**Kick-off: 100 W AC servo motor with holding brake and encoder**

Our largest customer builds assembly machines and needs a motor for their small vertical axes, which must not drop when power goes. They take 20,000 a year and ask for a lower price every year. We therefore need a factory cost of 70 euros at the start, with little hand work in it.

**Ratings:** 100 W at 3,000 rpm, 0.318 N m continuous, 0.96 N m peak, 4,500 rpm top speed. The customer's 200 V three-phase drive gives at most 1.0 A continuous and 3.2 A peak.

**Brake:** holds at least rated torque with no power. It opens on 24 V, less 10 %, and draws no more than 0.35 A.

**Feedback:** 2,048 pulses a turn and an index, on three line-driver pairs and 5 V. The drive must know the pole position before it opens the brake.

**Mounting:**
- Flange 40 mm square, pilot 30 h7 and 2.5 mm high.
- Two 4.3 mm holes diagonally opposite on a 46 mm circle. The M4 cap screws go in from the motor's side.
- Shaft 8 h6, 25 mm long, with a 3 x 3 x 14 key.
- Shaft loads of 78 N radial at 20 mm from the face, and 54 N thrust either way.

**Room and mass:** at most 150 mm behind the mounting face and 0.9 kg with leads. Motors stand side by side at 45 mm pitch, so all leads leave on one side. They end in the customer's 6-way and 9-way plugs of 4.2 mm pitch, and must stand a 30 N pull.

**Surroundings:** indoors, dry, some dust, air to 40 °C. The motor is bolted to an aluminium plate of at least 150 x 150 x 6 mm. Windings stay within class B, 130 °C.

We have the usual shops of a motor maker: casting, machining, pressing, moulding, winding and assembly. Suppliers cover forgings, sintered parts, rubber, extrusions, magnets, bearings and electronics.

**Design reasoning**

**What the axis asks for**

100 W at 3,000 rpm is 100 / 314 = 0.318 N m. The peak is three times that. The hard limits are the width and the heat: everything sits behind a 40 mm flange, and the heat leaves mainly through that flange. Length is easier, with 150 mm allowed.

**Flange, stator, brake, encoder in one line**

I stack 9 mm of flange, 53 of stator frame, 40 of brake housing and 33 of encoder cover, 135 mm in all. Putting the encoder ahead of the brake would bury it, and it has to be set to the magnet poles on the finished motor. At the rear it lies under one cover, and the rear bearing stands between it and the brake's dust.

The M4 holes sit 16.3 mm from both centre lines, inside a 39 mm square body. A plain square would block the screws. A round body would leave no room for through bolts. So two opposite corners are rounded and pass the 7 mm screw heads by 0.17 mm. The two square corners carry M3 x 95 bolts that clamp housing, frame and flange.

**Torque from a 19 mm rotor**

The rotor is 19 mm across and the stack 35 mm long. Rated torque needs a shear of 0.318 / (2π x 0.0095² x 0.035) = 16 kPa at its surface. A 25 mm stack would need 22 kPa and more current for the same torque, to save length that nobody asked for.

Eight surface magnets run in a closed ring of twelve slots. Separate teeth would wind faster but must be joined and kept round. A closed ring comes off one die, and a needle winds it through a 1 mm lane in each slot. Each coil has 85 turns of 0.265 mm wire. I expect 0.32 N m at 0.87 A. That is 0.368 N m/A, so the motor makes 0.368 / √3 x 471 = 100 V between lines at 4,500 rpm, well inside the 200 V class.

Film liners, glass-filled end insulators and a wedge in each slot separate copper, iron and phases. A ring board behind the coils joins the leads and the star point.

**A frame too thin to cast**

The stack is 37 mm across, which leaves 0.83 mm of wall at the rounded corners. A die-cast tube 53 mm long with 0.5° of draft loses 0.46 mm a side, so a casting would have to be much thicker and then bored away. An extrusion in 6063-T6 has no draft, and one profile brings the groove that clocks the stack. It also has the cheaper tool.

The stack is shrunk in by 0.06 mm. At 170 °C the bore grows 37 x 23e-6 x 150 = 0.13 mm, so the stack drops in. At about 110 °C in service the aluminium outgrows the steel by 0.04 mm, and 0.02 mm of grip is left.

Flange, brake housing and cover have bosses, pockets and seats, so they are die-cast in A380, and the first two are machined where they fit. Steel for flange and frame alone would turn about 64 g into 185 g and break the mass limit.

**Shaft and bearings**

The shaft is one piece of C45 with the 13.5 mm rotor core, which saves a pressed joint. A 608 sits in front and a 698 behind the brake, 93.5 mm apart. With 78 N at 20 mm the front bearing carries 78 x 117 / 93.5 = 98 N and the rear one 20 N, little beside their ratings of about 3.3 and 2.2 kN. The weakest loaded section is the 7.2 mm snap ring groove at the face: 78 x 19.7 / 36.6 = 42 MPa in bending.

The front bearing takes thrust both ways. A pull goes from the shaft's shoulder to the flange's shoulder. A push goes through the snap ring to the circlip. The rear bearing slides under a wave washer, so heat can lengthen the shaft.

**Holding with the power off**

Springs close the brake and a coil opens it. Six springs of 13.7 N press a disc between two steel faces at a mean radius of 11.9 mm. With a friction of 0.35 that holds 6 x 13.7 x 2 x 0.0119 x 0.35 = 0.68 N m. One friction face would hold 0.34 when all is well and fail with a greasy lining. With two, a friction of 0.2 and springs 13 % weak still give 0.34 N m.

The coil has 83 ohms: 0.29 A and 6.9 W at 24 V. The armature moves only 0.12 mm. Steel spacers, cut in steps of 0.03 mm, set that gap. The disc slides on a splined hub, so it centres itself between the faces.

**Reading the shaft without more bearings**

An encoder module with its own bearings and coupling could use the spare 15 mm of length, but it is dear. I put a glass disc straight on the motor shaft. A phased-array chip reads 512 lines and interpolates fourfold to 2,048. It works over a gap of 0.2 to 1.5 mm, so the nominal 0.8 needs no shims.

The three pairs are all taken by A, B and index. For the first 0.24 s after power-up they carry the pole signals instead. Flats, a pin and the stack's lug bring the disc near the poles. For the rest, slots let the encoder base turn at least 5° either way.

**Three exits on one side**

Motor leads leave through the frame, brake leads through the housing and the encoder cable through the cover, all on the same flat. Cord laces the motor leads to the ring board, potting holds the brake leads, and a tie on the encoder cable bears on its bush. A pull should therefore not reach the solder. The cover slides over the wired bush by an open slot, and a moulded slide above the bush closes it.

The three rubber pieces are HNBR, because the exits run at about 100 to 113 °C by my estimate. The shaft has no seal, since the machine is dry. Against dust, both bearings, listed plain, must be ordered with shields.

**Building and opening it**

1. Wind and impregnate the stator, shrink it into the frame, fit the leads and earth.
2. Glue and wrap the magnets, press on the brake hub, fit the shaft in the flange, and guide the rotor in.
3. Build the brake into its housing. Open it on 24 V while the housing goes on, so that the disc finds the hub.
4. Tighten the through bolts and fit the encoder, its cable already soldered to the main board.
5. Hold the brake open, lock the rotor with direct current and turn the base to the pole signals. A key reaches its screws through the main board.
6. Fit the cover, plugs and key.

For service, two M2 screws release the cover and open the encoder. The main board is changed together with its cable.

**Check against the brief**

- Flange, pilot, holes, shaft and key: sizes met. The M4 heads pass the body by only 0.17 mm before paint, knurled ones of 7.22 mm by 0.06, so these corners must be masked and the fit tested on the first frames.
- Length: met, 135 of 150 mm.
- Pitch of 45 mm: met; the flange is 40 mm, and only the lead side stands out, with the 6-way and 9-way plugs.
- Mass: met by estimate, 0.8 of 0.9 kg with leads.
- Rated and peak torque: to be tested. I expect 0.87 A and 2.8 A.
- Top speed: met on voltage, 120 of 200 V with the hot windings' loss.
- Shaft loads: met, 42 MPa at the groove, about 84 with its notch, against some 250 for C45 in fatigue; thrust presses its wall with 6 MPa.
- Brake torque: 0.68 N m nominal. The worst case is to be tested: I reckon 0.34 N m against 0.318, a thin margin, so every brake is bedded in and tried. One that falls short needs a lining with more friction.
- Brake supply: current met, 0.29 of 0.35 A. Opening on 21.6 V when hot is to be tested; I estimate 110 N of pull against 90 N of springs.
- Feedback: 2,048 pulses and an index met by disc and chip. The change from pole signals to pulses after power-up is to be tested, and the customer must be asked whether the drive reads it.
- Lead pull of 30 N: to be tested, once the grip of cord, potting and tie is worked out.
- Class B at 40 °C: to be tested. Hot copper and brake lose about 37 W, and the smallest plate allowed leaves no reserve. Iron loss comes on top: unless a sum finds room for it, the stack must be longer. The encoder may reach 100 °C, so its chips and emitter are grades for 125 °C, and its cable is one for 105 °C, to be changed for a 125 °C grade if the test shows more. The usual small cable connector is rated for only 85 °C, 15 too few, and a bad contact there would stop the axis. The cable's nine wires are therefore soldered into the main board. That adds nine joints to the work on each motor, and a bead of epoxy keeps bending off them.
- Cost: not costed; parts and hand work must be priced against the 70 euros. The bearingless encoder, extruded frame, closed stator ring and one-piece shaft serve it.

Two weak spots stay open. The shrink fit is 0.04 mm at its loosest, which leaves almost no grip when hot. It needs a carbide lamination die, closer limits or adhesive in the bore, and proof on the first stacks, with the lug as a backstop. And the fits may put the rotor 0.1 mm off centre in a 0.3 mm air gap; the side pull has to be worked out.

design.py (build123d, millimetres) builds the pieces and their assembly, and ends with product, the parts list, where each made piece names the folder of its shop programs. Its other words: bodies: what moves as one, the first standing still; joins: how the copies of a body hold; joints: a tree, each at 0 in the pose drawn; after: joints that move first; stops: copies that meet at the end of a range; springs: their two ends; cables: drawn only; order: each copy with the way it comes from, and how far; show: about six seconds of the product at work; stands: false if it is held, hung or bolted down; mounted: what a wall, door or bench holds; part_of: the larger machine; yearly: how many are made in a year; spec: the ratings, loads, sizes and flows of such a product; drives: what moves each axis; tools: tool points with their payload; tolerances: datums, sizes and fits that matter, by piece. Part 1 of 2:

FILE: design.py
"""100 W AC servo motor, 40 mm flange, with holding brake and optical encoder."""
import math

from build123d import *


# Body
BODY_HALF, CORNER_R, ROUND_SHIFT = 19.5, 2.5, 0.4  # two corners are square; the other two are rounded off so that M4 heads pass
COVER_L, HOUSING_L, FRAME_L, FLANGE_L = 33, 40, 53, 9
Z_HOUSING = COVER_L
Z_FRAME = Z_HOUSING + HOUSING_L
Z_FLANGE = Z_FRAME + FRAME_L
Z_FACE = Z_FLANGE + FLANGE_L
SPIGOT_L, SPIGOT_PLAY, LEAD_IN = 1.5, 0.06, 0.3
BOLT_AT, BOLT_L, BOLT_HOLE = 15.2, 95, 3.4  # M3 through bolts in the square corners
BOLTS = [(BOLT_AT, -BOLT_AT), (-BOLT_AT, BOLT_AT)]
STOCK, CAST_R = 0.4, 0.6  # on the machined faces of die castings, and in their inside corners
PITCH, REAM_STOCK = {2: 0.4, 3: 0.5, 4: 0.7}, 0.15
M2_HOLE, M2_SHORT, M2_LONG = 2.3, 6, 12
DOWEL_D, DOWEL_L = 2, 5  # one size of pin clocks the brake and the code disc, and locates the detector board
SEAM_BEVEL = 0.2

# Front flange: the servo standard face, 40 square, pilot 30 h7, two M4 holes on 46
FLANGE_W, PLATE_T, EAR_R = 40, 5, 4
PILOT_D, PILOT_H, RECESS_D, RECESS_DEPTH, SHAFT_HOLE = 30, 2.5, 28.4, 0.8, 12
MOUNT_CIRCLE, MOUNT_HOLE = 46, 4.3
FLANGE_POCKET_R, FLANGE_POCKET_TOP = (13.4, 17), 2.5
DISH_D, DISH_DEPTH = (35.7, 34.8), 1.2  # keeps the flange 1.5 from the end turns
FLANGE_TAP = (3, 6.3, 7.2)  # thread, tapped depth, drilled depth
FRONT_BEARING = (8, 22, 7, 12.5)  # 608: bore, outside, width, inner ring
BOND_PLAY = 0.02  # its outer ring is bonded, which takes out the end play behind the circlip
CLIP_T, CLIP_GROOVE_D, CLIP_GROOVE_W = 1, 23, 1.1  # DIN 472 22 x 1
RELIEF_D, RELIEF_DEPTH = 19, 0.4  # clears the inner ring
Z_FRONT_BEARING = Z_FACE - FRONT_BEARING[2]
SNAP_WIRE, SNAP_GAP, SNAP_GROOVE_R, Z_SNAP = 0.8, 2, 0.5, Z_FACE + 0.3  # DIN 7993 A8 ahead of the inner ring takes a push on the shaft

# Stator frame
FRONT_BORE, REAR_BORE, EXTRUDED_BORE = 37, 36.4, 35.6
WINDOW_Y, Z_WIRES, WINDOW_W, WINDOW_H, WINDOW_R = -5.8, 79.2, 10, 3.2, 1.3
EARTH_AT, EARTH_DEPTH, EARTH_R, EARTH_TURN = (11.7, -16.4), 4.5, 2.2, 150
EARTH_POCKET = [EARTH_AT, BOLTS[0], (7, -10)]  # centres of its corners
EARTH_TAP, LOCK_T = (2, 6.4, 7.2), 0.35
LUG_TURN, LUG_W, LUG_TIP, LUG_R, LUG_PLAY = 120, 2, 19.3, 0.4, 0.3  # a lug on every sheet runs in a groove of the extrusion: it clocks the stack

# Stator: 12 slots, 340 turns and 9.5 ohm a phase; with the magnets at 100 C, 0.32 N m at 0.87 A and 0.98 N m at 2.8 A
# A needle winds the closed ring through a lane of 1 mm in each slot. 85 turns of 0.265 wire, 0.298 over the enamel, fill 70 % of the 8.5 mm2 beside it.
# A wedge then shuts the mouth and parts the two phases, and the whole is impregnated under vacuum. To the iron it is 1.6 round the liner's lips and 2 over its ends.
SLOTS, SHEETS, SHEET_T, Z_STACK = 12, 100, 0.35, 85.2
STACK_L = SHEETS * SHEET_T
STATOR_D, STATOR_BORE = FRONT_BORE + 0.06, 19.6  # shrunk in at 170 C, so that the frame still grips with the winding at its class B limit
TOOTH_W, SLOT_MOUTH, SLOT_TOP, SLOT_FLOOR, SLOT_R = 2.5, 1.5, 10.6, 16.9, 0.5
HALF_SLOT = 180 / SLOTS
NEEDLE_LANE, LINER_T, LINER_MOUTH, LIP_R = 1, 0.2, 1.2, 0.4
WEDGE_CAP, WEDGE_WEB, WEDGE_OUT = 0.5, 0.7, 2
INSULATOR_T, INSULATOR_D, GUARD_H, GUARD_R, TIP_GUARD, BACK_GUARD = 2, 36, 3.6, 17.2, (10.05, 11.3), (16.35, 17.4)
BOARD_SEAT, TAB_H, TAB_TURN = 4.2, 0.5, 90
COIL_SPAN, END_TURNS = (11.35, 16.25), (1.4, 2.05)  # along the tooth, and the height of the end turns at these two places
RING_BOARD_D, RING_BOARD_T, RING_BOARD_BORE = 35.5, 0.8, 20
Z_RING_BOARD = Z_STACK - BOARD_SEAT - RING_BOARD_T
# The ring board has copper on its rear face only. Each end of a phase comes through a plain hole over its own coil.
FIRST_TEETH, STAR_TURNS = (60, 90, 120), (240, 180, 210)  # first and last tooth of U, V and W: forward is anticlockwise from the load
PADS_R, STAR_R, START_AHEAD, LEAD_LAG, WIRE_HOLE = 15, 13, 7, 8, 0.8
LEAD_RUNS = (14.8, 13, 11.3)  # radii at which U, V and W lie on the board
LACING_R, LACING_TURNS, LACING_HOLE = 16.1, (6, -19, -42), 1

# Shaft: 8 h6 x 25 with a 3 x 3 key to DIN 6885
SHAFT_D, SHAFT_OUT, KEY_W, KEY_L, KEY_DEPTH, KEY_END = 8, 25, 3, 14, 1.8, 2
Z_TIP = Z_FACE + SHAFT_OUT
Z_KEY = Z_TIP - KEY_END - KEY_L / 2
PRESS, KEYWAY_W = 0.02, KEY_W - 0.02  # keyway P9
JOURNAL_D = SHAFT_D + 0.004  # bearing seats: the middle of k5
COLLAR_D, HUB_BORE, TAIL_D, TAIL_THREAD = 12, 10, 5, 4  # the brake hub's seat is knurled
COLLAR_FLAT = 5.4  # in line with the keyway and the code disc's pin

# Rotor: 8 poles on a core that is one with the shaft; an arc of 34 degrees keeps the cogging low
POLES, CORE_D, MAGNET_D, ROTOR_D, MAGNET_ARC = 8, 13.5, 18.6, 19, 34
MAGNET_L = STACK_L - 0.1
COMB_D, COMB_T, COMB_FINGER, COMB_PLAY = 18.4, 5, 7, 0.15  # two combs set the magnets to the shaft's flats, and are drilled to balance the rotor

# Brake housing
HOUSING_DRAFT, HOUSING_BORE, YOKE_SEAT, YOKE_PILOT_L = 0.5, 34.4, 8.2, 4
REGISTER_D, CENTRE_HOLE, WAVE_SEAT, HEAD_SINK, HEAD_HOLE = 34.2, 14, 1, 3.5, 5.8
CORNER_POCKET, CORNER_FLOOR = [(17.7, -6), (17.7, -17.7), (6, -17.7), (6, -14), (14, -6)], 13
WEB_POCKET_R, WEB_FLOOR, RIB_W = (11.9, 15.9), 1.5, 4.6
NOTCH_Y, NOTCH_W, NOTCH_H, Z_BRAKE_WIRES = -9.6, 4.6, 6.6, 68.8
REAR_BEARING = (8, 19, 6, 11.5)  # 698
REAR_SEAT = REAR_BEARING[1] + 0.01  # its outer ring slides, with 0.01 to 0.035 of play
WAVE_OD, WAVE_ID, WAVE_T, WAVE_H = 18.6, 15.3, 0.25, 1
Z_REAR_BEARING = Z_HOUSING + WAVE_SEAT + WAVE_H
YOKE_SCREWS, YOKE_HEAD_SEAT, YOKE_HEAD_HOLE = [(13.5, 0), (-13.5, 0)], 0.6, 4.2
YOKE_DOWEL_R, YOKE_DOWEL_TURN, YOKE_DOWEL_HOLE, DOWEL_SEAT = 14, 45, 2.2, (3.3, 4.2)  # reamed and drilled depth
SHORT_TAP, DEEP_TAP = (2, 4.4, 5.1), (2, 5.2, 6)

# Brake: 6 springs x 13.7 N x 2 faces x 11.9 mm x the lining's 0.35 = 0.68 N m. The weakest springs, relaxed, on a friction of 0.2 still hold 0.34.
# Each brake is bedded in and tried. Spacers come in steps of 0.03, and set the gap to 0.10 to 0.13.
# Worn to 0.15, at 21.6 V and 100 C, the coil still pulls 110 N against the strongest springs' 90
YOKE_D, YOKE_L, YOKE_BORE, YOKE_PLAY, COIL_ROOM_R, COIL_ROOM_L = 34, 27.1, 10.5, 0.04, (8.5, 13.1), 16
YOKE_RELIEF = (20, 0.5)  # clears both rings of the rear bearing, and pulls it off with the housing
LEAD_SLOT_W, LEAD_SLOT_L, LEAD_TURN = 4, 7, -30
BOBBIN_L, BOBBIN_WALL, BOBBIN_PLAY, WINDING_R = 15.8, 0.8, 0.1, 12.9
SPRINGS, SPRING_R, SPRING_D, SPRING_WIRE, SPRING_COILS, SPRING_FREE, SPRING_HOLE, SPRING_DEPTH = 6, 15, 2.5, 0.5, 26, 20.6, 2.7, 16
AIR_GAP, BRAKE_PLATE_D, ARMATURE_T, ARMATURE_HOLE, FIXED_T, FIXED_HOLE = 0.12, 33.6, 2.4, 11, 1.9, 18.5
SPACER_R, SPACER_D, SPACER_BORE, SPACER_TURN, GUIDE_W, GUIDE_R = 15.2, 3.5, 2.2, 30, 3.7, 14.9
DISC_D, DISC_T, LINING_T, LINING_BORE = 26, 0.8, 1.3, 21.6
SPLINE_M, SPLINE_Z, SPLINE_PLAY, HUB_L = 0.8, 20, 0.1, 5
SPLINE_TIP = SPLINE_M * (SPLINE_Z + 2)
Z_YOKE = Z_HOUSING + YOKE_SEAT
Z_POLES = Z_YOKE + YOKE_L
Z_DISC = Z_POLES + AIR_GAP + ARMATURE_T
Z_FIXED = Z_DISC + 2 * LINING_T + DISC_T
Z_HUB = Z_DISC + 0.7  # tolerances and end play take 0.45 of this at most
SPACER_L = Z_FIXED - Z_POLES

# Encoder; its heights count rearward from the housing's register
# The detector is a phased array: its own interleaved fingers keep A and B in quadrature, so it needs no mask and may lie 0.2 off its track.
# It reads 512 lines and gives 2048 pulses, an index and the pole signals U, V and W. Tolerances, heat and thrust leave the gap within 0.25 to 1.4; it works over 0.2 to 1.5.
# At rated load it is about 100 C here, so all chips and the emitter are grades for 125 C.
Z_ENCODER = Z_HOUSING - SPIGOT_L
BASE_D, BASE_T, BASE_STEP, BASE_HOLE, PAD_H, PAD_X, PAD_W = 33, 3.5, 2.5, 11, 4, (-11.4, -5.8), 11.4
BOARD_DOWELS, DOWEL_BOSS, BOARD_DOWEL_HOLE = [(-11, 7), (-11, -7)], 3.8, 2.1
POST_R, POST_D, POST_H = 12.8, 4.4, 15
BASE_SCREWS, BASE_SCREW_L, BASE_WASHER_T = [(0, POST_R), (0, -POST_R)], 8, 0.3
ZERO_SLOT_W, ZERO_TRAVEL = 2.5, 2.2  # combs, pin and lug bring the disc within 3 degrees of the poles; the running encoder turns 5 each way on its pilot for the rest
KEY_SLOT_W, DOT_D, DOT_T = 2.2, 6, 0.1  # a hexagon key reaches the base screws through the main board; two dots then shut the dust out
MAIN_BOARD_D, MAIN_BOARD_T, SUB_BOARD_T, SUB_BOARD_R, SUB_BOARD_EDGE, SUB_BOARD_FLARE = 31, 1.6, 0.8, 15.1, -5.2, 36
TRACK_R, DETECTOR_W, DETECTOR_H, CODE_GAP = 8.4, 4, 0.9, 0.8
CODE_D, CODE_T, BARREL_D, CODE_HUB_D, CODE_HUB_FOOT, CODE_HUB_T = 20, 1, 9, 11.4, 1, 1.5
H_PIN, PIN_REACH, HUB_KEYWAY = 5, 3.4, (2.05, 3.6)  # the disc is cemented on with its index to this keyway
H_CODE = PAD_H + SUB_BOARD_T + DETECTOR_H + CODE_GAP
H_WASHER = H_CODE + CODE_T + CODE_HUB_T
WASHER_T, NUT_T, TAIL_END = 0.8, 3.2, 13.8
Z_TAIL = Z_ENCODER - TAIL_END
HOLDER_WALL, SHELF_TOP, SHELF_T, SHELF_W, LED_BOSS_D, LED_BOSS_L, LED_D, LED_PITCH = 1, 13, 1.2, 15, 5, 3.6, 3, 2.54
LEDGE_R, LEDGE_W, LEDGE_TURNS = 14.4, 3, (50, 140, 220, 310)
HEADER_X, HEADER_PINS, HEADER_PITCH, HEADER_HOLE, LED_HOLE = -13.3, 8, 1.27, 0.65, 0.9
HEADER_PIN, HEADER_PLUGGED, HEADER_SOCKET_SIZE, CONTACT_W, CONTACT_TAIL = 0.4, 3, (2.1, HEADER_PINS * HEADER_PITCH, 4.3), 0.6, 2.3
CABLE_X, CABLE_PITCH, CABLE_RISE = 6.6, 1.25, 7.1  # the cable's wires are soldered into the main board, as small plugs stand only 85 C; they rise this far before they bend

# Encoder cover and cable exit
COVER_DRAFT, COVER_EDGE = 0.5, 0.8
COVER_WALL, COVER_FLOOR, ROOM_DRAFT = 1.2, 1.5, 1.2
COVER_SCREWS, COVER_SCREW_L = [(10.6, -16.3), (-10.6, 16.3)], 35
SEAT_X, SEAT_W, SEAT_DEPTH, SEAT_IN = 10, 6.8, 1.6, 13.4  # the notches in the rear edge take the screw heads
COLUMN_D, COLUMN_HOLE, COVER_RIB_TURNS = 4.3, 2.4, (25, 65, 205, 245)
BUSH_Y, Z_BUSH, COVER_SLOT, SLIDE_W, SLIDE_T = -4.7, 5.6, 7.2, 9, 0.8
CABLE_D, BUSH_BLOCK, BUSH_BLOCK_L, BUSH_NECK_D, BUSH_RIB_D, BUSH_RIB_W, BUSH_RIB_PITCH = 5.6, 7.6, 4.6, 7, 8, 1, 1.7
SQUEEZE, WIRE_GRIP = 0.2, 0.2  # rubber is drawn this much over its notch on each side, and its holes this much under their wires
BUSH_LIP_W, BUSH_LIP_T = 11, 1.5  # behind the cover's wall
TIE_X, TIE_W, TIE_T, TIE_HEAD = 13.9, 2.5, 1, (5, 4.7, 3.6)  # a cable tie bears on the bush's lip

# Grommets, leads and plugs; the plugs are of the 4.2 mm Mini Universal Mate-N-Lok family
GROMMET_W, GROMMET_H, GROMMET_OUT, WIRE_PITCH = 12, 4.4, 2.6, 2.2
SHIELD_W, SHIELD_H, SHIELD_T, SHIELD_R, BRAKE_WIRE_PITCH = 10.4, 7.8, 1.4, 3.5, 1.6
NIPPLE_D, NIPPLE_H = 2.4, 0.5
MOTOR_WIRE_D, BRAKE_WIRE_D, SIGNAL_WIRE_D, SLEEVE_D = 1.5, 1.2, 1, 7.2
PLUG_PITCH, PLUG_L, PLUG_BLOCK_L, PLUG_RIM, SILO_W, PIN_SUNK = 4.2, 23.7, 12.7, 0.7, 3.7, 4
PLUG_BEAD = (0.4, 1)  # along the narrow sides of the wire end: proud, long

UP = (Align.CENTER, Align.CENTER, Align.MIN)
DOWN = (Align.CENTER, Align.CENTER, Align.MAX)


def polar(radius, turn):
    return radius * math.cos(math.radians(turn)), radius * math.sin(math.radians(turn))


def lean(length, draft):
    return length * math.tan(math.radians(draft))


MOUNT_HOLES = [polar(MOUNT_CIRCLE / 2, turn) for turn in (45, 225)]
SPACERS = [polar(SPACER_R, SPACER_TURN + 120 * k) for k in range(3)]
SPRING_SEATS = [polar(SPRING_R, 360 * k / SPRINGS) for k in range(SPRINGS)]
POSTS = [polar(POST_R, 120 * k) for k in range(3)]
HEADER = [(HEADER_X, (k - (HEADER_PINS - 1) / 2) * HEADER_PITCH) for k in range(HEADER_PINS)]
LED_LEADS = [(-TRACK_R, side * LED_PITCH / 2) for side in (-1, 1)]
CABLE_HOLES = [(CABLE_X, (4 - k) * CABLE_PITCH) for k in range(9)]
LEAD_PADS = [polar(PADS_R, tooth - LEAD_LAG) for tooth in FIRST_TEETH]
COIL_PADS = [polar(PADS_R, tooth + START_AHEAD) for tooth in FIRST_TEETH] + [polar(STAR_R, tooth) for tooth in STAR_TURNS]
WIRE_HOLES = [polar(PADS_R, tooth) for tooth in FIRST_TEETH + STAR_TURNS]
LACING_HOLES = [polar(LACING_R, turn) for turn in LACING_TURNS]
YOKE_DOWEL = polar(YOKE_DOWEL_R, YOKE_DOWEL_TURN)


# Shared sketches and cutters

def body_outline(half=BODY_HALF, corner=CORNER_R):
    with BuildSketch() as outline:
        with BuildLine():
            for side, start in ((1, 0), (-1, 180)):
                edge, shift = side * half, side * ROUND_SHIFT
                FilletPolyline((shift, -edge), (edge, -edge), (edge, -shift), radius=corner)
                CenterArc((-shift, -shift), half + ROUND_SHIFT, start, 90)
        make_face()
    return outline.sketch


def rounded(points, radius):
    with BuildSketch() as shape:
        with BuildLine():
            FilletPolyline(*points, radius=radius, close=True)
        make_face()
    return shape.sketch


def turned(points):
    """A solid of revolution about z from its (diameter, z) corners."""
    with BuildPart() as solid:
        with BuildSketch(Plane.XZ):
            with BuildLine():
                Polyline(*[(d / 2, z) for d, z in points], close=True)
            make_face()
        revolve(axis=Axis.Z)
    return solid.part


def tapped(thread, tap_depth, drill_depth):
    core = thread - PITCH[thread]
    return turned([(0, 0), (thread, 0), (thread, -tap_depth), (core, -tap_depth), (core, -drill_depth), (0, -drill_depth - 0.3 * core)])


def reamed(d, ream_depth, drill_depth):
    core = d - REAM_STOCK
    return turned([(0, 0), (d, 0), (d, -ream_depth), (core, -ream_depth), (core, -drill_depth), (0, -drill_depth - 0.3 * core)])


def upward(points, z):
    """Places for holes that go up from a face at z."""
    return [Location((x, y, z), (180, 0, 0)) for x, y in points]


def inside_corners(shape):
    """The full circles in which a boss meets its face, or a bore its floor."""
    return shape.edges().filter_by(GeomType.CIRCLE).filter_by(lambda edge: edge.is_closed and edge.is_interior)


def ring_section(bore, outside, length, edge):
    """Corners of a ring with all four edges chamfered."""
    return [(bore, edge), (bore + 2 * edge, 0), (outside - 2 * edge, 0), (outside, edge), (outside, length - edge), (outside - 2 * edge, length), (bore + 2 * edge, length), (bore, length - edge)]


# Front flange; z = 0 is its seam with the frame

BEARING_FOOT = Z_FRONT_BEARING - Z_FLANGE
PILOT_TOP = FLANGE_L + PILOT_H
FLANGE_SPIGOT = [(FRONT_BORE - SPIGOT_PLAY - 2 * LEAD_IN, -SPIGOT_L), (FRONT_BORE - SPIGOT_PLAY, LEAD_IN - SPIGOT_L), (FRONT_BORE - SPIGOT_PLAY, 0)]
DISH_FLOOR = DISH_DEPTH - SPIGOT_L
FLANGE_BORE = [(DISH_D[0], -SPIGOT_L), (DISH_D[1], DISH_FLOOR), (FRONT_BEARING[1] + 2 * LEAD_IN, DISH_FLOOR), (FRONT_BEARING[1] + BOND_PLAY, DISH_FLOOR + LEAD_IN),
               (FRONT_BEARING[1] + BOND_PLAY, FLANGE_L), (RELIEF_D, FLANGE_L), (RELIEF_D, FLANGE_L + RELIEF_DEPTH), (SHAFT_HOLE, FLANGE_L + RELIEF_DEPTH), (SHAFT_HOLE, PILOT_TOP)]
FLANGE_PILOT = [(PILOT_D - 0.4, PILOT_TOP), (PILOT_D, PILOT_TOP - 0.2), (PILOT_D, FLANGE_L)]
FLANGE_RECESS = [(RECESS_D, PILOT_TOP), (RECESS_D, PILOT_TOP - RECESS_DEPTH)]
SWING = 60  # clears the corners of all turned housings


def flange_casting():
    neck = FLANGE_L - PLATE_T
    with BuildPart() as casting:
        with BuildSketch(Plane.XY.offset(neck)) as plate:
            Rectangle(FLANGE_W, FLANGE_W)
            fillet([v for v in plate.vertices() if v.X * v.Y > 0], EAR_R)
            fillet([v for v in plate.vertices() if abs(v.X - v.Y) > FLANGE_W - 0.1], CORNER_R)
        extrude(amount=PLATE_T + STOCK, taper=2)
        extrude(Plane.XY.offset(neck) * body_outline(), amount=neck + STOCK, dir=(0, 0, -1), taper=2)
        add(turned([(0, FLANGE_L), (PILOT_D + 2.8 * STOCK, FLANGE_L), (PILOT_D + 2 * STOCK, PILOT_TOP + STOCK), (0, PILOT_TOP + STOCK)]))
        add(turned([(0, 0), (FRONT_BORE + 1.6 * STOCK, 0), (FRONT_BORE + STOCK, -SPIGOT_L - STOCK), (0, -SPIGOT_L - STOCK)]))
        fillet(inside_corners(casting).sort_by(Axis.Z)[-1], CAST_R)
        add(flange_cores(), mode=Mode.SUBTRACT)
    return casting.part


def flange_cores():
    """What the ejector half of the die forms inside: the bearing room and a ring pocket."""
    low, (inner, outer), seat = -SPIGOT_L - 1, FLANGE_POCKET_R, FRONT_BEARING[1] - 1.4 * STOCK
    with BuildPart() as cores:
        add(turned([(0, low), (seat + 0.1, low), (seat - 1.1, FLANGE_L - STOCK), (0, FLANGE_L - STOCK)]))
        fillet(cores.edges().group_by(Axis.Z)[-1], CAST_R)
        with BuildSketch(Plane.XZ) as pocket:
            slope = lean(FLANGE_POCKET_TOP - low, 4)
            Polygon((inner, low), (outer, low), (outer - slope, FLANGE_POCKET_TOP), (inner + slope, FLANGE_POCKET_TOP), align=None)
            fillet(pocket.vertices().group_by(Axis.Y)[-1], 0.9)
        revolve(axis=Axis.Z)
        with Locations((0, 0, low)):
            Cylinder((inner + outer) / 2, DISH_FLOOR - STOCK - low, align=UP)
    return cores.part


def make_front_flange():
    with BuildPart() as flange:
        add(flange_casting())
        add(turned([(0, -SPIGOT_L), *FLANGE_SPIGOT, (SWING, 0), (SWING, -5), (0, -5)]), mode=Mode.SUBTRACT)
        add(turned([(0, PILOT_TOP), *FLANGE_PILOT, (SWING, FLANGE_L), (SWING, 15), (0, 15)]), mode=Mode.SUBTRACT)
        add(turned([(0, -SPIGOT_L), *FLANGE_BORE, (0, PILOT_TOP)]), mode=Mode.SUBTRACT)
        add(turned([(0, PILOT_TOP), *FLANGE_RECESS, (0, PILOT_TOP - RECESS_DEPTH)]), mode=Mode.SUBTRACT)
        with Locations((0, 0, BEARING_FOOT)):
            Cylinder(CLIP_GROOVE_D / 2, CLIP_GROOVE_W, align=DOWN, mode=Mode.SUBTRACT)
        with Locations(*MOUNT_HOLES):
            Hole(MOUNT_HOLE / 2)
        with Locations(*upward(BOLTS, 0)):
            add(tapped(*FLANGE_TAP), mode=Mode.SUBTRACT)
    return flange.part


# Stator frame; z = 0 is its rear face

FRAME_BORE = [(FRONT_BORE + 0.4, FRAME_L), (FRONT_BORE, FRAME_L - 0.4), (FRONT_BORE, Z_STACK - Z_FRAME), (REAR_BORE, Z_STACK - Z_FRAME), (REAR_BORE, 0)]


def lug_outline(play=0):
    """The stack's lug, or with play the frame's groove; it begins inside the stator's back."""
    with BuildSketch() as lug:
        with Locations(Location(polar(LUG_TIP + play, LUG_TURN), LUG_TURN)):
            RectangleRounded(LUG_TIP + play - GUARD_R, LUG_W + play, LUG_R, align=(Align.MAX, Align.CENTER))
    return lug.sketch


def make_stator_frame():
    with BuildPart() as frame:
        extrude(body_outline(), amount=FRAME_L)
        chamfer(frame.edges().group_by(Axis.Z)[0], SEAM_BEVEL)
        extrude(lug_outline(LUG_PLAY), amount=FRAME_L, mode=Mode.SUBTRACT)
        add(turned([(0, FRAME_L), *FRAME_BORE, (0, 0)]), mode=Mode.SUBTRACT)
        with Locations(*BOLTS):
            Hole(BOLT_HOLE / 2)
        with BuildSketch(Plane.YZ):
            with Locations((WINDOW_Y, Z_WIRES - Z_FRAME)):
                RectangleRounded(WINDOW_W, WINDOW_H, WINDOW_R)
        extrude(amount=FLANGE_W, mode=Mode.SUBTRACT)
        with BuildSketch():
            with BuildLine():
                Polyline(*EARTH_POCKET, close=True)
            make_face()
            offset(amount=EARTH_R)
        extrude(amount=EARTH_DEPTH, mode=Mode.SUBTRACT)
        with Locations(*upward([EARTH_AT], EARTH_DEPTH)):
            add(tapped(*EARTH_TAP), mode=Mode.SUBTRACT)
    return frame.part


# Stator; teeth lie at 0, 30, ... degrees

def slot_flank(x, inset=0):
    """Half the width of a slot at x along its middle."""
    return lean(x, HALF_SLOT) - (TOOTH_W / 2 + inset) / math.cos(math.radians(HALF_SLOT))


def slot_corners():
    """(x, y, radius) round a slot along +x, reaching into the bore."""
    side = [(STATOR_BORE / 2 - 1, SLOT_MOUTH / 2, 0.2), (SLOT_TOP, SLOT_MOUTH / 2, 0.2), (SLOT_TOP, slot_flank(SLOT_TOP), 0.2), (SLOT_FLOOR, slot_flank(SLOT_FLOOR), SLOT_R)]
    return [(x, -y, r) for x, y, r in side] + side[::-1]


def toothed_ring(outside, bore):
    with BuildSketch() as slot:
        Polygon(*[c[:2] for c in slot_corners()], align=None)
        for x, y, r in slot_corners():
            fillet(slot.vertices().sort_by_distance((x, y, 0))[0], r)
    with BuildSketch() as ring:
        Circle(outside / 2)
        Circle(bore / 2, mode=Mode.SUBTRACT)
        with PolarLocations(0, SLOTS, HALF_SLOT):
            add(slot.sketch, mode=Mode.SUBTRACT)
    return ring.sketch


def make_stator_lamination():
    with BuildPart() as sheet:
        extrude(toothed_ring(STATOR_D, STATOR_BORE), amount=SHEET_T)
        extrude(lug_outline(), amount=SHEET_T)
    return sheet.part


LINER_L = STACK_L + 2 * INSULATOR_T


def make_slot_liner():
    """Lies along +x like its slot, with two lips behind the tooth tips; z = 0 is the middle of the stack."""
    with BuildPart() as liner:
        with BuildSketch() as film:
            for inset, mode in ((0, Mode.ADD), (LINER_T, Mode.SUBTRACT)):
                top, floor = SLOT_TOP + inset, SLOT_FLOOR - inset
                with BuildSketch(mode=Mode.PRIVATE) as room:
                    Polygon(*[(x, side * slot_flank(x, inset)) for x, side in ((top, -1), (floor, -1), (floor, 1), (top, 1))], align=None)
                    fillet(room.vertices().group_by(Axis.X)[-1], SLOT_R - inset)
                    fillet(room.vertices().group_by(Axis.X)[0], LIP_R - inset)
                add(room.sketch, mode=mode)
            with Locations((SLOT_TOP, 0)):
                Rectangle(1, LINER_MOUTH, mode=Mode.SUBTRACT)
        extrude(amount=LINER_L / 2, both=True)
    return liner.part


WEDGE_L = LINER_L + 2 * WEDGE_OUT


def wedge_corners():
    low, high, tip = SLOT_TOP + LINER_T, SLOT_TOP + LINER_T + WEDGE_CAP, SLOT_FLOOR - LINER_T - 0.1
    side = [(low, slot_flank(low, LINER_T) - 0.2), (high, slot_flank(high, LINER_T) - 0.1), (high, WEDGE_WEB / 2), (tip, WEDGE_WEB / 2)]
    return [(x, -y) for x, y in side] + side[::-1]


def make_slot_wedge():
    """Its cap lies on the liner's lips; its web fills the needle's lane, out to the end turns."""
    with BuildPart() as wedge:
        with BuildSketch():
            Polygon(*wedge_corners(), align=None)
        extrude(amount=WEDGE_L / 2, both=True)
    return wedge.part


def make_end_insulator():
    """z = 0 lies on the stack. The guards keep the end turns off the frame and the rotor; those behind the coils carry the ring board, and three tall ones locate it."""
    with BuildPart() as insulator:
        extrude(toothed_ring(INSULATOR_D, STATOR_BORE + 0.2), amount=INSULATOR_T)
        with BuildSketch(Plane.XY.offset(INSULATOR_T)):
            Circle(INSULATOR_D / 2)
            Circle(GUARD_R, mode=Mode.SUBTRACT)
            with PolarLocations(sum(TIP_GUARD) / 2, SLOTS):
                Rectangle(TIP_GUARD[1] - TIP_GUARD[0], TOOTH_W - 0.1)
        extrude(amount=GUARD_H - INSULATOR_T, taper=0.5)
        for count, height in ((SLOTS, BOARD_SEAT), (3, BOARD_SEAT + TAB_H)):
            with BuildSketch(Plane.XY.offset(INSULATOR_T)):
                with PolarLocations(sum(BACK_GUARD) / 2, count, TAB_TURN):
                    Rectangle(BACK_GUARD[1] - BACK_GUARD[0], TOOTH_W - 0.2)
            extrude(amount=height - INSULATOR_T, taper=0.5)
    return insulator.part


def make_stator_coil():
    """85 turns round the tooth along +x; z = 0 is the middle of the stack."""
    core = TOOTH_W + 2 * LINER_T
    with BuildPart() as coil:
        for x, end in zip(COIL_SPAN, END_TURNS):
            build = lean(x, HALF_SLOT) - NEEDLE_LANE / 2 / math.cos(math.radians(HALF_SLOT)) - core / 2
            with BuildSketch(Plane.YZ.offset(x)):
                RectangleRounded(core + 2 * build, LINER_L + 2 * end, build + 0.4)
        loft(ruled=True)
        with Locations((sum(COIL_SPAN) / 2, 0, 0)):
            Box(10, core, LINER_L, mode=Mode.SUBTRACT)
    return coil.part


def ring_board_outline():
    with BuildSketch() as outline:
        Circle(RING_BOARD_D / 2)
        Circle(RING_BOARD_BORE / 2, mode=Mode.SUBTRACT)
        with PolarLocations(BACK_GUARD[0] - 0.3, 3, -TAB_TURN):
            RectangleRounded(4, TOOTH_W + 0.4, 0.5, align=(Align.MIN, Align.CENTER), mode=Mode.SUBTRACT)
        for places, d in ((LACING_HOLES, LACING_HOLE), (WIRE_HOLES, WIRE_HOLE)):
            with Locations(*places):
                Circle(d / 2, mode=Mode.SUBTRACT)
    return outline.sketch


def make_connection_board():
    with BuildPart() as board:
        extrude(ring_board_outline(), amount=RING_BOARD_T)
    return board.part


# Rotor; the shaft's z = 0 is its rear end

Z_HUB_SEAT, Z_THREAD = Z_ENCODER - CODE_HUB_FOOT, Z_ENCODER - H_WASHER + 0.4
TAIL_PLAY, THREAD_RELIEF = 0.02, (3, 1.1)
SNAP_GROOVE_D = SHAFT_D - SNAP_WIRE  # it is also the wheel's run-out between the bearing seat and the output end
COLLARS = [(Z_HUB + HUB_L, Z_STACK), (Z_STACK + STACK_L, Z_FRONT_BEARING)]
SHAFT_STEPS = [  # diameter, and the height at which it ends
    (TAIL_THREAD, Z_THREAD), (TAIL_D - TAIL_PLAY, Z_HUB_SEAT), (SHAFT_D - 0.2, Z_REAR_BEARING - 0.5), (JOURNAL_D, Z_REAR_BEARING + REAR_BEARING[2]),
    (HUB_BORE - 0.2, Z_HUB - 0.5), (HUB_BORE + PRESS, Z_HUB + HUB_L), (COLLAR_D, Z_STACK), (CORE_D, Z_STACK + STACK_L),
    (COLLAR_D, Z_FRONT_BEARING), (JOURNAL_D, Z_SNAP), (SHAFT_D, Z_TIP)]
CENTRE_D = 1.6  # centre holes for grinding


def shaft_section():
    """(diameter, z) from the rear end to the tip; each seat begins with a lead-in."""
    points = [(TAIL_THREAD - 1, Z_TAIL), (TAIL_THREAD, Z_TAIL + 0.5)]
    for (d, z), (following, _) in zip(SHAFT_STEPS, SHAFT_STEPS[1:]):
        if following - d > 1.5:
            points += [(d, z), (following - 2 * LEAD_IN, z), (following, z + LEAD_IN)]
        elif 0 < following - d < 0.5:
            points += [(d, z - 0.4), (following, z)]
        else:
            points += [(d, z), (following, z)]
    points += [(SHAFT_D, Z_TIP - 0.5), (SHAFT_D - 1, Z_TIP)]
    return [(d, z - Z_TAIL) for d, z in points]


def make_shaft():
    length = Z_TIP - Z_TAIL
    with BuildPart() as shaft:
        add(turned([(0, CENTRE_D * 0.87), (CENTRE_D, 0), *shaft_section(), (CENTRE_D, length), (0, length - CENTRE_D * 0.87)]))
        with BuildSketch(Plane.XY.offset(Z_THREAD - Z_TAIL)):
            Circle(TAIL_D)
            Circle(THREAD_RELIEF[0] / 2, mode=Mode.SUBTRACT)
        extrude(amount=-THREAD_RELIEF[1], mode=Mode.SUBTRACT)
        with Locations((0, 0, Z_SNAP - Z_TAIL)):
            Torus(SNAP_GROOVE_D / 2 + SNAP_GROOVE_R, SNAP_GROOVE_R, mode=Mode.SUBTRACT)
        for start, end in COLLARS:
            with Locations((0, -COLLAR_FLAT, start - Z_TAIL)):
                Box(COLLAR_D, COLLAR_D, end - start, align=(Align.CENTER, Align.MAX, Align.MIN), mode=Mode.SUBTRACT)
        with Locations(Plane.XZ * Pos(Y=Z_ENCODER - H_PIN - Z_TAIL)):
            Hole(DOWEL_D / 2)
        with BuildSketch(Plane.XZ.offset(SHAFT_D / 2 - KEY_DEPTH)):
            with Locations((0, Z_KEY - Z_TAIL)):
                SlotOverall(KEY_L, KEYWAY_W, rotation=90)
        extrude(amount=KEY_W, mode=Mode.SUBTRACT)
    return shaft.part


def make_key():
    with BuildPart() as key:
        with BuildSketch():
            SlotOverall(KEY_L, KEY_W, rotation=90)
        extrude(amount=KEY_W)
        chamfer(key.edges().filter_by(Plane.XY), 0.2)
    return key.part


def make_rotor_magnet():
    with BuildPart() as magnet:
        with BuildSketch(Plane.XZ):
            with Locations((CORE_D / 2, 0)):
                Rectangle((MAGNET_D - CORE_D) / 2, MAGNET_L, align=Align.MIN)
        revolve(axis=Axis.Z, revolution_arc=MAGNET_ARC)
    return magnet.part


def make_magnet_comb():
    """z = 0 lies on the core's shoulder; the fingers stand between the magnets, one of which faces the flat."""
    gap, inner, outer = 180 / POLES - MAGNET_ARC / 2, (CORE_D + COMB_PLAY) / 2, COMB_D / 2 - 0.1
    with BuildSketch() as bore:
        Circle((COLLAR_D + COMB_PLAY) / 2)
        with Locations((0, -COLLAR_FLAT - COMB_PLAY / 3)):
            Rectangle(COLLAR_D, COLLAR_D, align=(Align.CENTER, Align.MAX), mode=Mode.SUBTRACT)
    with BuildPart() as comb:
        Cylinder(COMB_D / 2, COMB_T, align=DOWN)
        extrude(bore.sketch, amount=-COMB_T, mode=Mode.SUBTRACT)
        with BuildSketch():
            with PolarLocations(0, POLES, 180 / POLES):
                Polygon(*[(x, side * (lean(x, gap) - COMB_PLAY / 3)) for x, side in ((inner, -1), (outer, -1), (outer, 1), (inner, 1))], align=None)
        extrude(amount=COMB_FINGER, taper=0.5)
    return comb.part


def make_snap_ring():
    gap = math.degrees(2 * math.asin(SNAP_GAP / SHAFT_D))
    with BuildPart() as ring:
        Torus(SHAFT_D / 2, SNAP_WIRE / 2, major_angle=360 - gap, rotation=(0, 0, gap / 2))
    return ring.part


def make_dowel():
    return turned([(0, 0), (DOWEL_D - 0.4, 0), (DOWEL_D, 0.2), (DOWEL_D, DOWEL_L - 0.2), (DOWEL_D - 0.4, DOWEL_L), (0, DOWEL_L)])


def tube(bore, outside, length):
    with BuildPart() as ring:
        Cylinder(outside / 2, length, align=UP)
        Hole(bore / 2)
    return ring.part


def make_magnet_wrap():
    return tube(MAGNET_D, ROTOR_D, MAGNET_L)


def make_inner_ring(bearing):
    bore, _, width, ring = bearing
    return turned([(bore + 0.6, 0), (ring, 0), (ring, width), (bore + 0.6, width), (bore, width - 0.3), (bore, 0.3)])


def make_outer_ring(bearing):
    _, outside, width, ring = bearing
    return turned([(ring + 0.1, 0.3), (outside - 4, 0.3), (outside - 4, 0), (outside - 0.6, 0), (outside, 0.3), (outside, width - 0.3), (outside - 0.6, width),
                   (outside - 4, width), (outside - 4, width - 0.3), (ring + 0.1, width - 0.3)])


def make_circlip(lug=4.2, band=2.5, hole=2, gap=5.1):
    outer = CLIP_GROOVE_D / 2
    reach, across = outer - lug + hole, gap / 2 + hole
    turn = math.asin(across / reach)
    with BuildPart() as ring:
        with BuildSketch() as flat:
            Circle(outer + band)
            with Locations((0, -0.2 * band)):
                Circle(outer - 0.8 * band, mode=Mode.SUBTRACT)
            with Locations(Rot(Z=math.degrees(turn)) * Pos(-gap / 4, -outer)):
                Rectangle(2 * hole + gap / 2, 2 * lug)
            mirror(about=Plane.YZ)
            Circle(outer, mode=Mode.INTERSECT)
            Rectangle(gap, 2 * outer, align=(Align.CENTER, Align.MAX), mode=Mode.SUBTRACT)
            fillet(flat.vertices(), 0.2 * band)
            with Locations(*[(side * across, -reach * math.cos(turn)) for side in (-1, 1)]):
                Circle(hole / 2, mode=Mode.SUBTRACT)
        extrude(amount=CLIP_T)
    return ring.part


def make_wave_washer():
    wave = (WAVE_H - WAVE_T) / 2
    rims = [Edge.make_spline([(*polar(d / 2, a), wave + wave * math.cos(math.radians(3 * a))) for a in range(0, 360, 10)], periodic=True) for d in (WAVE_ID, WAVE_OD)]
    with BuildPart() as washer:
        extrude(Face.make_surface_from_curves(*rims), amount=WAVE_T, dir=(0, 0, 1))
    return washer.part


# Brake housing; z = 0 is its seam with the cover

HOUSING_TOP = HOUSING_L + SPIGOT_L
HOUSING_SPIGOT = [(REAR_BORE - SPIGOT_PLAY - 2 * LEAD_IN, HOUSING_TOP), (REAR_BORE - SPIGOT_PLAY, HOUSING_TOP - LEAD_IN), (REAR_BORE - SPIGOT_PLAY, HOUSING_L)]
HOUSING_REGISTER = [(REGISTER_D - 2 * LEAD_IN, -SPIGOT_L), (REGISTER_D, LEAD_IN - SPIGOT_L), (REGISTER_D, 0)]
HOUSING_ROOM = [(HOUSING_BORE, HOUSING_TOP), (HOUSING_BORE, YOKE_SEAT + YOKE_PILOT_L + 0.6), (YOKE_D, YOKE_SEAT + YOKE_PILOT_L), (YOKE_D, YOKE_SEAT), (REAR_BEARING[1] + 1, YOKE_SEAT)]
HOUSING_SEAT = [(REAR_BEARING[1] + 1, YOKE_SEAT), (REAR_SEAT, YOKE_SEAT - 0.5), (REAR_SEAT, WAVE_SEAT), (CENTRE_HOLE, WAVE_SEAT), (CENTRE_HOLE, -SPIGOT_L)]


def cored_pocket(outline, mouth, floor, draft):
    with BuildPart() as pocket:
        extrude(Plane.XY.offset(mouth) * outline, amount=mouth - floor, dir=(0, 0, -1), taper=draft)
        fillet(pocket.edges().group_by(Axis.Z)[0], CAST_R)
    return pocket.part


def housing_cores():
    """What the ejector half of the die forms inside: the brake's room, the bearing seat, the corners and the pockets between five ribs."""
    high, floor, seat = HOUSING_TOP + 1, YOKE_SEAT + STOCK, REAR_BEARING[1] - 1.4 * STOCK
    with BuildSketch() as web:
        Circle(WEB_POCKET_R[1])
        Circle(WEB_POCKET_R[0], mode=Mode.SUBTRACT)
        with Locations(*[Rot(Z=turn) for turn in (0, 90, 180, 270, YOKE_DOWEL_TURN)]):
            Rectangle(BODY_HALF, RIB_W, align=(Align.MIN, Align.CENTER), mode=Mode.SUBTRACT)
        fillet(web.vertices(), 1.3)
    with BuildPart() as cores:
        add(turned([(0, high), (HOUSING_BORE - 0.4, high), (YOKE_D - 1.6, floor), (seat, floor), (seat - 1, WAVE_SEAT + STOCK), (0, WAVE_SEAT + STOCK)]))
        fillet(cores.edges().group_by(Axis.Z)[0], CAST_R)
        with PolarLocations(0, 2):
            add(cored_pocket(rounded(CORNER_POCKET, 1.6), high, CORNER_FLOOR, 1.1))
        for pocket in web.faces():
            add(cored_pocket(pocket, floor, WEB_FLOOR, 3.5))
    return cores.part


def housing_casting():
    with BuildPart() as casting:
        extrude(Plane.XY.offset(HOUSING_L + STOCK) * body_outline(), amount=HOUSING_L + 2 * STOCK, dir=(0, 0, -1), taper=HOUSING_DRAFT)
        add(turned([(0, HOUSING_L), (REAR_BORE + 2.2 * STOCK, HOUSING_L), (REAR_BORE + 1.6 * STOCK, HOUSING_TOP + STOCK), (0, HOUSING_TOP + STOCK)]))
        add(turned([(0, 0), (REGISTER_D + 2.6 * STOCK, 0), (REGISTER_D + 2 * STOCK, -SPIGOT_L - STOCK), (0, -SPIGOT_L - STOCK)]))
        fillet(inside_corners(casting), CAST_R)
        add(housing_cores(), mode=Mode.SUBTRACT)
    return casting.part


def make_brake_housing():
    with BuildPart() as housing:
        add(housing_casting())
        add(turned([(0, HOUSING_TOP), *HOUSING_SPIGOT, (SWING, HOUSING_L), (SWING, 45), (0, 45)]), mode=Mode.SUBTRACT)
        add(turned([(0, -SPIGOT_L), *HOUSING_REGISTER, (SWING, 0), (SWING, -5), (0, -5)]), mode=Mode.SUBTRACT)
        add(turned([(0, HOUSING_TOP), *HOUSING_ROOM, *HOUSING_SEAT[1:], (0, -SPIGOT_L)]), mode=Mode.SUBTRACT)
        with Locations((BODY_HALF, NOTCH_Y, HOUSING_L - NOTCH_H)):
            Box(10, NOTCH_W, 10, align=UP, mode=Mode.SUBTRACT)
        with Locations(*upward(BOLTS, 0)):
            CounterBoreHole(BOLT_HOLE / 2, HEAD_HOLE / 2, HEAD_SINK, CORNER_FLOOR + 1)
        with Locations(*upward(YOKE_SCREWS, -SPIGOT_L)):
            CounterBoreHole(M2_HOLE / 2, YOKE_HEAD_HOLE / 2, SPIGOT_L + YOKE_HEAD_SEAT, SPIGOT_L + YOKE_SEAT + 1)
        with Locations(*upward([YOKE_DOWEL], -SPIGOT_L)):
            Hole(YOKE_DOWEL_HOLE / 2, SPIGOT_L + YOKE_SEAT + 1)
        with Locations(*upward(COVER_SCREWS, 0)):
            add(tapped(*SHORT_TAP), mode=Mode.SUBTRACT)
        with Locations(*upward(BASE_SCREWS, -SPIGOT_L)):
            add(tapped(*DEEP_TAP), mode=Mode.SUBTRACT)
    return housing.part


# Brake

def make_magnet_body():
    with BuildPart() as yoke:
        add(turned(ring_section(YOKE_BORE, YOKE_D - YOKE_PLAY, YOKE_L, LEAD_IN)))
        Cylinder(YOKE_RELIEF[0] / 2, YOKE_RELIEF[1], align=UP, mode=Mode.SUBTRACT)
        with BuildSketch(Plane.XY.offset(YOKE_L)):
            Circle(COIL_ROOM_R[1])
            Circle(COIL_ROOM_R[0], mode=Mode.SUBTRACT)
        extrude(amount=-COIL_ROOM_L, mode=Mode.SUBTRACT)
        with Locations(Location((*polar(SPACER_R, LEAD_TURN), YOKE_L), LEAD_TURN)):
            Box(8, LEAD_SLOT_W, LEAD_SLOT_L, align=DOWN, mode=Mode.SUBTRACT)
        with Locations(*[(x, y, YOKE_L) for x, y in SPRING_SEATS]):
            Hole(SPRING_HOLE / 2, SPRING_DEPTH)
        with Locations(*[(x, y, YOKE_L) for x, y in SPACERS], *upward(YOKE_SCREWS, 0)):
            add(tapped(*DEEP_TAP), mode=Mode.SUBTRACT)
        with Locations(*upward([YOKE_DOWEL], 0)):
            add(reamed(DOWEL_D, *DOWEL_SEAT), mode=Mode.SUBTRACT)
    return yoke.part


BOBBIN_BORE, BOBBIN_D = 2 * (COIL_ROOM_R[0] + BOBBIN_PLAY), 2 * (COIL_ROOM_R[1] - BOBBIN_PLAY)
BOBBIN_TUBE, CHEEK_LEAN = BOBBIN_BORE + 2 * BOBBIN_WALL + 0.2, 0.1


def make_brake_bobbin():
    with BuildPart() as bobbin:
        add(turned([(BOBBIN_BORE + 0.3, 0), (BOBBIN_D, 0), (BOBBIN_D, BOBBIN_WALL), (BOBBIN_TUBE, BOBBIN_WALL + CHEEK_LEAN), (BOBBIN_TUBE, BOBBIN_L - BOBBIN_WALL - CHEEK_LEAN),
                    (BOBBIN_D, BOBBIN_L - BOBBIN_WALL), (BOBBIN_D, BOBBIN_L), (BOBBIN_BORE, BOBBIN_L)]))
    return bobbin.part


def make_brake_coil():
    return tube(BOBBIN_TUBE, 2 * WINDING_R, BOBBIN_L - 2 * (BOBBIN_WALL + CHEEK_LEAN))


def make_brake_spring():
    return tube(SPRING_D - 2 * SPRING_WIRE, SPRING_D, SPRING_DEPTH + AIR_GAP)


def notched_plate(hole, notches, start, width, thickness):
    with BuildPart() as plate:
        with BuildSketch():
            Circle(BRAKE_PLATE_D / 2)
            Circle(hole / 2, mode=Mode.SUBTRACT)
            with PolarLocations(start + 2, notches, SPACER_TURN):
                SlotCenterToCenter(4, width, mode=Mode.SUBTRACT)
        extrude(amount=thickness)
    return plate.part

def make_armature():
    """Three notches ride on the spacers; one of the others passes the coil's leads, whichever way it is put in."""
    return notched_plate(ARMATURE_HOLE, 6, GUIDE_R, GUIDE_W, ARMATURE_T)


def make_fixed_plate():
    return notched_plate(FIXED_HOLE, 3, SPACER_R, M2_HOLE, FIXED_T)


def make_brake_spacer():
    return tube(SPACER_BORE, SPACER_D, SPACER_L)


def spline_corners(root, tip, fat=0):
    """Three points on each involute flank, tooth by tooth; the first tooth lies on +x."""
    pitch_r = SPLINE_M * SPLINE_Z / 2

    def involute(r):
        angle = math.acos(min(pitch_r * math.cos(math.radians(20)) / r, 1))
        return math.tan(angle) - angle

    def half(r):
        return math.degrees((math.pi * SPLINE_M / 2 + fat) / (2 * pitch_r) + involute(pitch_r) - involute(r))

    radii = (root / 2, (root + tip) / 4 + 0.1, tip / 2)
    return [[polar(r, 360 * k / SPLINE_Z + side * half(r)) for r in radii[::-side]] for k in range(SPLINE_Z) for side in (-1, 1)]


def spline_outline(root, tip, fat=0):
    flanks = spline_corners(root, tip, fat)
    with BuildSketch() as outline:
        with BuildLine():
            for flank, following in zip(flanks, flanks[1:] + flanks[:1]):
                ThreePointArc(*flank)
                RadiusArc(flank[-1], following[0], -math.hypot(*flank[-1]))
        make_face()
    return outline.sketch


DISC_SPLINE = (SPLINE_M * (SPLINE_Z - 1.4), SPLINE_TIP + 0.4, 2 * SPLINE_PLAY)


def make_brake_hub():
    with BuildPart() as hub:
        extrude(spline_outline(SPLINE_M * (SPLINE_Z - 2.5), SPLINE_TIP + 0.1), amount=HUB_L)
        add(turned(ring_section(HUB_BORE, SPLINE_TIP, HUB_L, LEAD_IN)), mode=Mode.INTERSECT)
    return hub.part


def make_brake_disc():
    with BuildPart() as disc:
        Cylinder(DISC_D / 2, DISC_T, align=UP)
        extrude(spline_outline(*DISC_SPLINE), amount=DISC_T, mode=Mode.SUBTRACT)
    return disc.part


def make_brake_lining():
    return tube(LINING_BORE, DISC_D, LINING_T)


# Encoder; these pieces are built with z pointing rearward

BASE_RIM = [(CENTRE_HOLE - SPIGOT_PLAY - 2 * LEAD_IN, -SPIGOT_L), (CENTRE_HOLE - SPIGOT_PLAY, LEAD_IN - SPIGOT_L), (CENTRE_HOLE - SPIGOT_PLAY, 0)]


def base_casting():
    with BuildPart() as casting:
        add(turned([(0, 0.5), (0, -SPIGOT_L - STOCK), (CENTRE_HOLE + 2 * STOCK, -SPIGOT_L - STOCK), (CENTRE_HOLE + 2.4 * STOCK, -STOCK), (BASE_D - 0.2, -STOCK), (BASE_D, BASE_STEP),
                    (MAIN_BOARD_D, BASE_STEP), (MAIN_BOARD_D - 0.1, BASE_T), (BASE_HOLE - STOCK, BASE_T), (BASE_HOLE - 3 * STOCK, 0.5)]))
        fillet(inside_corners(casting).filter_by_position(Axis.Z, -1, 1), CAST_R)
        for z, inset in ((BASE_T, 0), (PAD_H + STOCK, 0.1)):
            with BuildSketch(Plane.XY.offset(z)):
                with Locations((sum(PAD_X) / 2, 0)):
                    RectangleRounded(PAD_X[1] - PAD_X[0] - 2 * inset, PAD_W - 2 * inset, 1 - inset)
        loft(ruled=True)
        with Locations(*[(x, y, BASE_T) for x, y in BOARD_DOWELS]):
            Cone(DOWEL_BOSS / 2, DOWEL_BOSS / 2 - 0.1, PAD_H + STOCK - BASE_T, align=UP)
        with Locations(*[(x, y, BASE_T) for x, y in POSTS]):
            Cone(POST_D / 2 + 0.4, POST_D / 2 - 0.2, POST_H - BASE_T + STOCK, align=UP)
    return casting.part


def make_encoder_base():
    with BuildPart() as base:
        add(base_casting())
        add(turned([(0, -SPIGOT_L), *BASE_RIM, (SWING, 0), (SWING, -5), (0, -5)]), mode=Mode.SUBTRACT)
        with Locations((sum(PAD_X) / 2, 0, PAD_H)):
            Box(PAD_X[1] - PAD_X[0] + 1, PAD_W + 1, 1, align=UP, mode=Mode.SUBTRACT)
        with Locations(*[(x, y, PAD_H) for x, y in BOARD_DOWELS]):
            Cylinder(DOWEL_BOSS / 2 + 0.5, 1, align=UP, mode=Mode.SUBTRACT)
            Hole(DOWEL_D / 2)
        with Locations((0, 0, POST_H)):
            Cylinder(BASE_D / 2, 1, align=UP, mode=Mode.SUBTRACT)
        Hole(BASE_HOLE / 2)
        with BuildSketch():
            with Locations(*BASE_SCREWS):
                SlotCenterToCenter(ZERO_TRAVEL, ZERO_SLOT_W)
        extrude(amount=BASE_T, mode=Mode.SUBTRACT)
        with Locations(*[(x, y, POST_H) for x, y in POSTS]):
            add(tapped(*DEEP_TAP), mode=Mode.SUBTRACT)
    return base.part


def sub_board_outline():
    wide = PAD_W / 2 + lean(SUB_BOARD_R, SUB_BOARD_FLARE)
    with BuildSketch() as outline:
        Circle(SUB_BOARD_R)
        with Locations((SUB_BOARD_EDGE, 0)):
            Polygon((0, -PAD_W / 2), (0, PAD_W / 2), (-SUB_BOARD_R, wide), (-SUB_BOARD_R, -wide), align=None, mode=Mode.INTERSECT)
        with Locations(*BOARD_DOWELS):
            Circle(BOARD_DOWEL_HOLE / 2, mode=Mode.SUBTRACT)
    return outline.sketch


def make_detector_board():
    with BuildPart() as board:
        extrude(sub_board_outline(), amount=SUB_BOARD_T)
        with Locations(*HEADER):
            Hole(HEADER_HOLE / 2)
    return board.part


def make_photodetector():
    with BuildPart() as chip:
        Box(DETECTOR_W, DETECTOR_W, DETECTOR_H, align=UP)
    return chip.part


def make_board_header():
    """z = 0 is the underside of the detector board."""
    with BuildPart() as header:
        with Locations((0, 0, SUB_BOARD_T)):
            Box(2.1, HEADER_PINS * HEADER_PITCH, 1, align=UP)
        with GridLocations(1, HEADER_PITCH, 1, HEADER_PINS):
            Box(HEADER_PIN, HEADER_PIN, POST_H - HEADER_SOCKET_SIZE[2] + HEADER_PLUGGED - PAD_H, align=UP)
    return header.part


def make_header_socket():
    """Hangs under the main board, whose underside is z = 0."""
    with BuildPart() as socket:
        Box(*HEADER_SOCKET_SIZE, align=DOWN)
        with GridLocations(1, HEADER_PITCH, 1, HEADER_PINS):
            Box(CONTACT_W, CONTACT_W, HEADER_SOCKET_SIZE[2], align=DOWN, mode=Mode.SUBTRACT)
    return socket.part


def make_header_contacts():
    length = HEADER_SOCKET_SIZE[2] - LEAD_IN
    with BuildPart() as contacts:
        with GridLocations(1, HEADER_PITCH, 1, HEADER_PINS):
            Box(HEADER_PIN, HEADER_PIN, CONTACT_TAIL, align=UP)
            Box(CONTACT_W, CONTACT_W, length, align=DOWN)
            with Locations((0, 0, -length)):
                Box(HEADER_PIN - PRESS, HEADER_PIN - PRESS, length - LEAD_IN, align=UP, mode=Mode.SUBTRACT)
    return contacts.part


CODE_HUB_L = H_WASHER - CODE_HUB_FOOT
CODE_HUB_SKIN = [(BARREL_D - 0.04 - 2 * LEAD_IN, 0), (BARREL_D - 0.04, LEAD_IN), (BARREL_D - 0.04, CODE_HUB_L - CODE_HUB_T), (CODE_HUB_D, CODE_HUB_L - CODE_HUB_T), (CODE_HUB_D, CODE_HUB_L)]


def make_code_disc_hub():
    with BuildPart() as hub:
        add(turned([(TAIL_D, LEAD_IN), (TAIL_D + 2 * LEAD_IN, 0), *CODE_HUB_SKIN, (TAIL_D, CODE_HUB_L)]))
        Box(HUB_KEYWAY[1], HUB_KEYWAY[0], CODE_HUB_L, align=(Align.MIN, Align.CENTER, Align.MIN), mode=Mode.SUBTRACT)
    return hub.part


def make_code_disc():
    return tube(BARREL_D, CODE_D, CODE_T)


HOLDER_BORE, HOLDER_TOP = MAIN_BOARD_D + 0.1, POST_H + MAIN_BOARD_T


def make_emitter_holder():
    """A dust ring round the main board, lapping the base's step, with a shelf that holds the emitter over the track.
    Four ledges seat it on the board, and the window round the header's socket clocks it. It comes off with the board."""
    rear, front = lean(HOLDER_TOP - SHELF_TOP, 1.5), lean(SHELF_TOP - BASE_STEP, 1.5)
    outside = HOLDER_BORE + 2 * HOLDER_WALL + 0.2
    with BuildPart() as holder:
        add(turned([(HOLDER_BORE + front, BASE_STEP + 0.2), (outside - front, BASE_STEP + 0.2), (outside, SHELF_TOP), (outside - rear, HOLDER_TOP), (HOLDER_BORE + rear, HOLDER_TOP), (HOLDER_BORE, SHELF_TOP)]))
        with BuildSketch(Plane.XY.offset(SHELF_TOP)):
            with Locations((LED_BOSS_D / 2 - TRACK_R + 0.1, 0)):
                RectangleRounded(BASE_D / 2, SHELF_W, 2, align=(Align.MAX, Align.CENTER))
            Circle(HOLDER_BORE / 2 + HOLDER_WALL / 2, mode=Mode.INTERSECT)
            with Locations((HEADER_X, 0)):
                RectangleRounded(HEADER_SOCKET_SIZE[0] + 0.6, HEADER_SOCKET_SIZE[1] + 0.6, 0.4, mode=Mode.SUBTRACT)
        extrude(amount=-SHELF_T)
        with BuildSketch(Plane.XY.offset(SHELF_TOP)):
            with Locations(*[Location(polar(LEDGE_R, turn), turn) for turn in LEDGE_TURNS]):
                RectangleRounded((HOLDER_BORE + HOLDER_WALL) / 2 - LEDGE_R, LEDGE_W, 0.4, align=(Align.MIN, Align.CENTER))
        extrude(amount=POST_H - SHELF_TOP, taper=1)
        with Locations((-TRACK_R, 0, SHELF_TOP - LED_BOSS_L)):
            Cone(LED_BOSS_D / 2 - 0.1, LED_BOSS_D / 2, LED_BOSS_L, align=UP)
        with Locations((-TRACK_R, 0)):
            Hole(LED_D / 2 + 0.05)
    return holder.part


def make_emitter():
    """Its flange bears on z = 0 and its lens points down."""
    with BuildPart() as led:
        Cylinder(LED_D / 2, 4.2, align=DOWN)
        fillet(led.edges().sort_by(Axis.Z)[0], LED_D / 2 - 0.1)
        Cylinder(1.9, 1, align=UP)
        with GridLocations(1, LED_PITCH, 1, 2):
            Box(0.5, 0.5, HOLDER_TOP + 1 - SHELF_TOP, align=UP)
    return led.part


def main_board_outline():
    with BuildSketch() as outline:
        Circle(MAIN_BOARD_D / 2)
        with Locations(*BASE_SCREWS):
            SlotCenterToCenter(ZERO_TRAVEL, KEY_SLOT_W, mode=Mode.SUBTRACT)
    return outline.sketch


def make_dust_dot():
    with BuildPart() as dot:
        Cylinder(DOT_D / 2, DOT_T, align=UP)
    return dot.part


def make_main_board():
    with BuildPart() as board:
        extrude(main_board_outline(), amount=MAIN_BOARD_T)
        for places, d in ((POSTS, SPACER_BORE), (HEADER + CABLE_HOLES, HEADER_HOLE), (LED_LEADS, LED_HOLE)):
            with Locations(*places):
                Hole(d / 2)
    return board.part


# Encoder cover; z = 0 is its rear face

def cover_skin():
    with BuildPart() as skin:
        extrude(Plane.XY.offset(COVER_L) * body_outline(), amount=COVER_L, dir=(0, 0, -1), taper=COVER_DRAFT)
        fillet(skin.edges().group_by(Axis.Z)[0], COVER_EDGE)
    return skin.part


def screw_seat(wall=0):
    """The notch for one screw head, or with a wall the pad that it raises inside."""
    x, half = SEAT_X, SEAT_W / 2 + wall
    with BuildPart() as seat:
        outline = rounded([(x - half, -FLANGE_W), (x + half, -FLANGE_W), (x + half, wall - SEAT_IN), (x - half, wall - SEAT_IN)], 2 + wall)
        extrude(Plane.XY.offset(SEAT_DEPTH + wall) * outline, amount=SEAT_DEPTH + wall, dir=(0, 0, -1), taper=-18)
    return seat.part
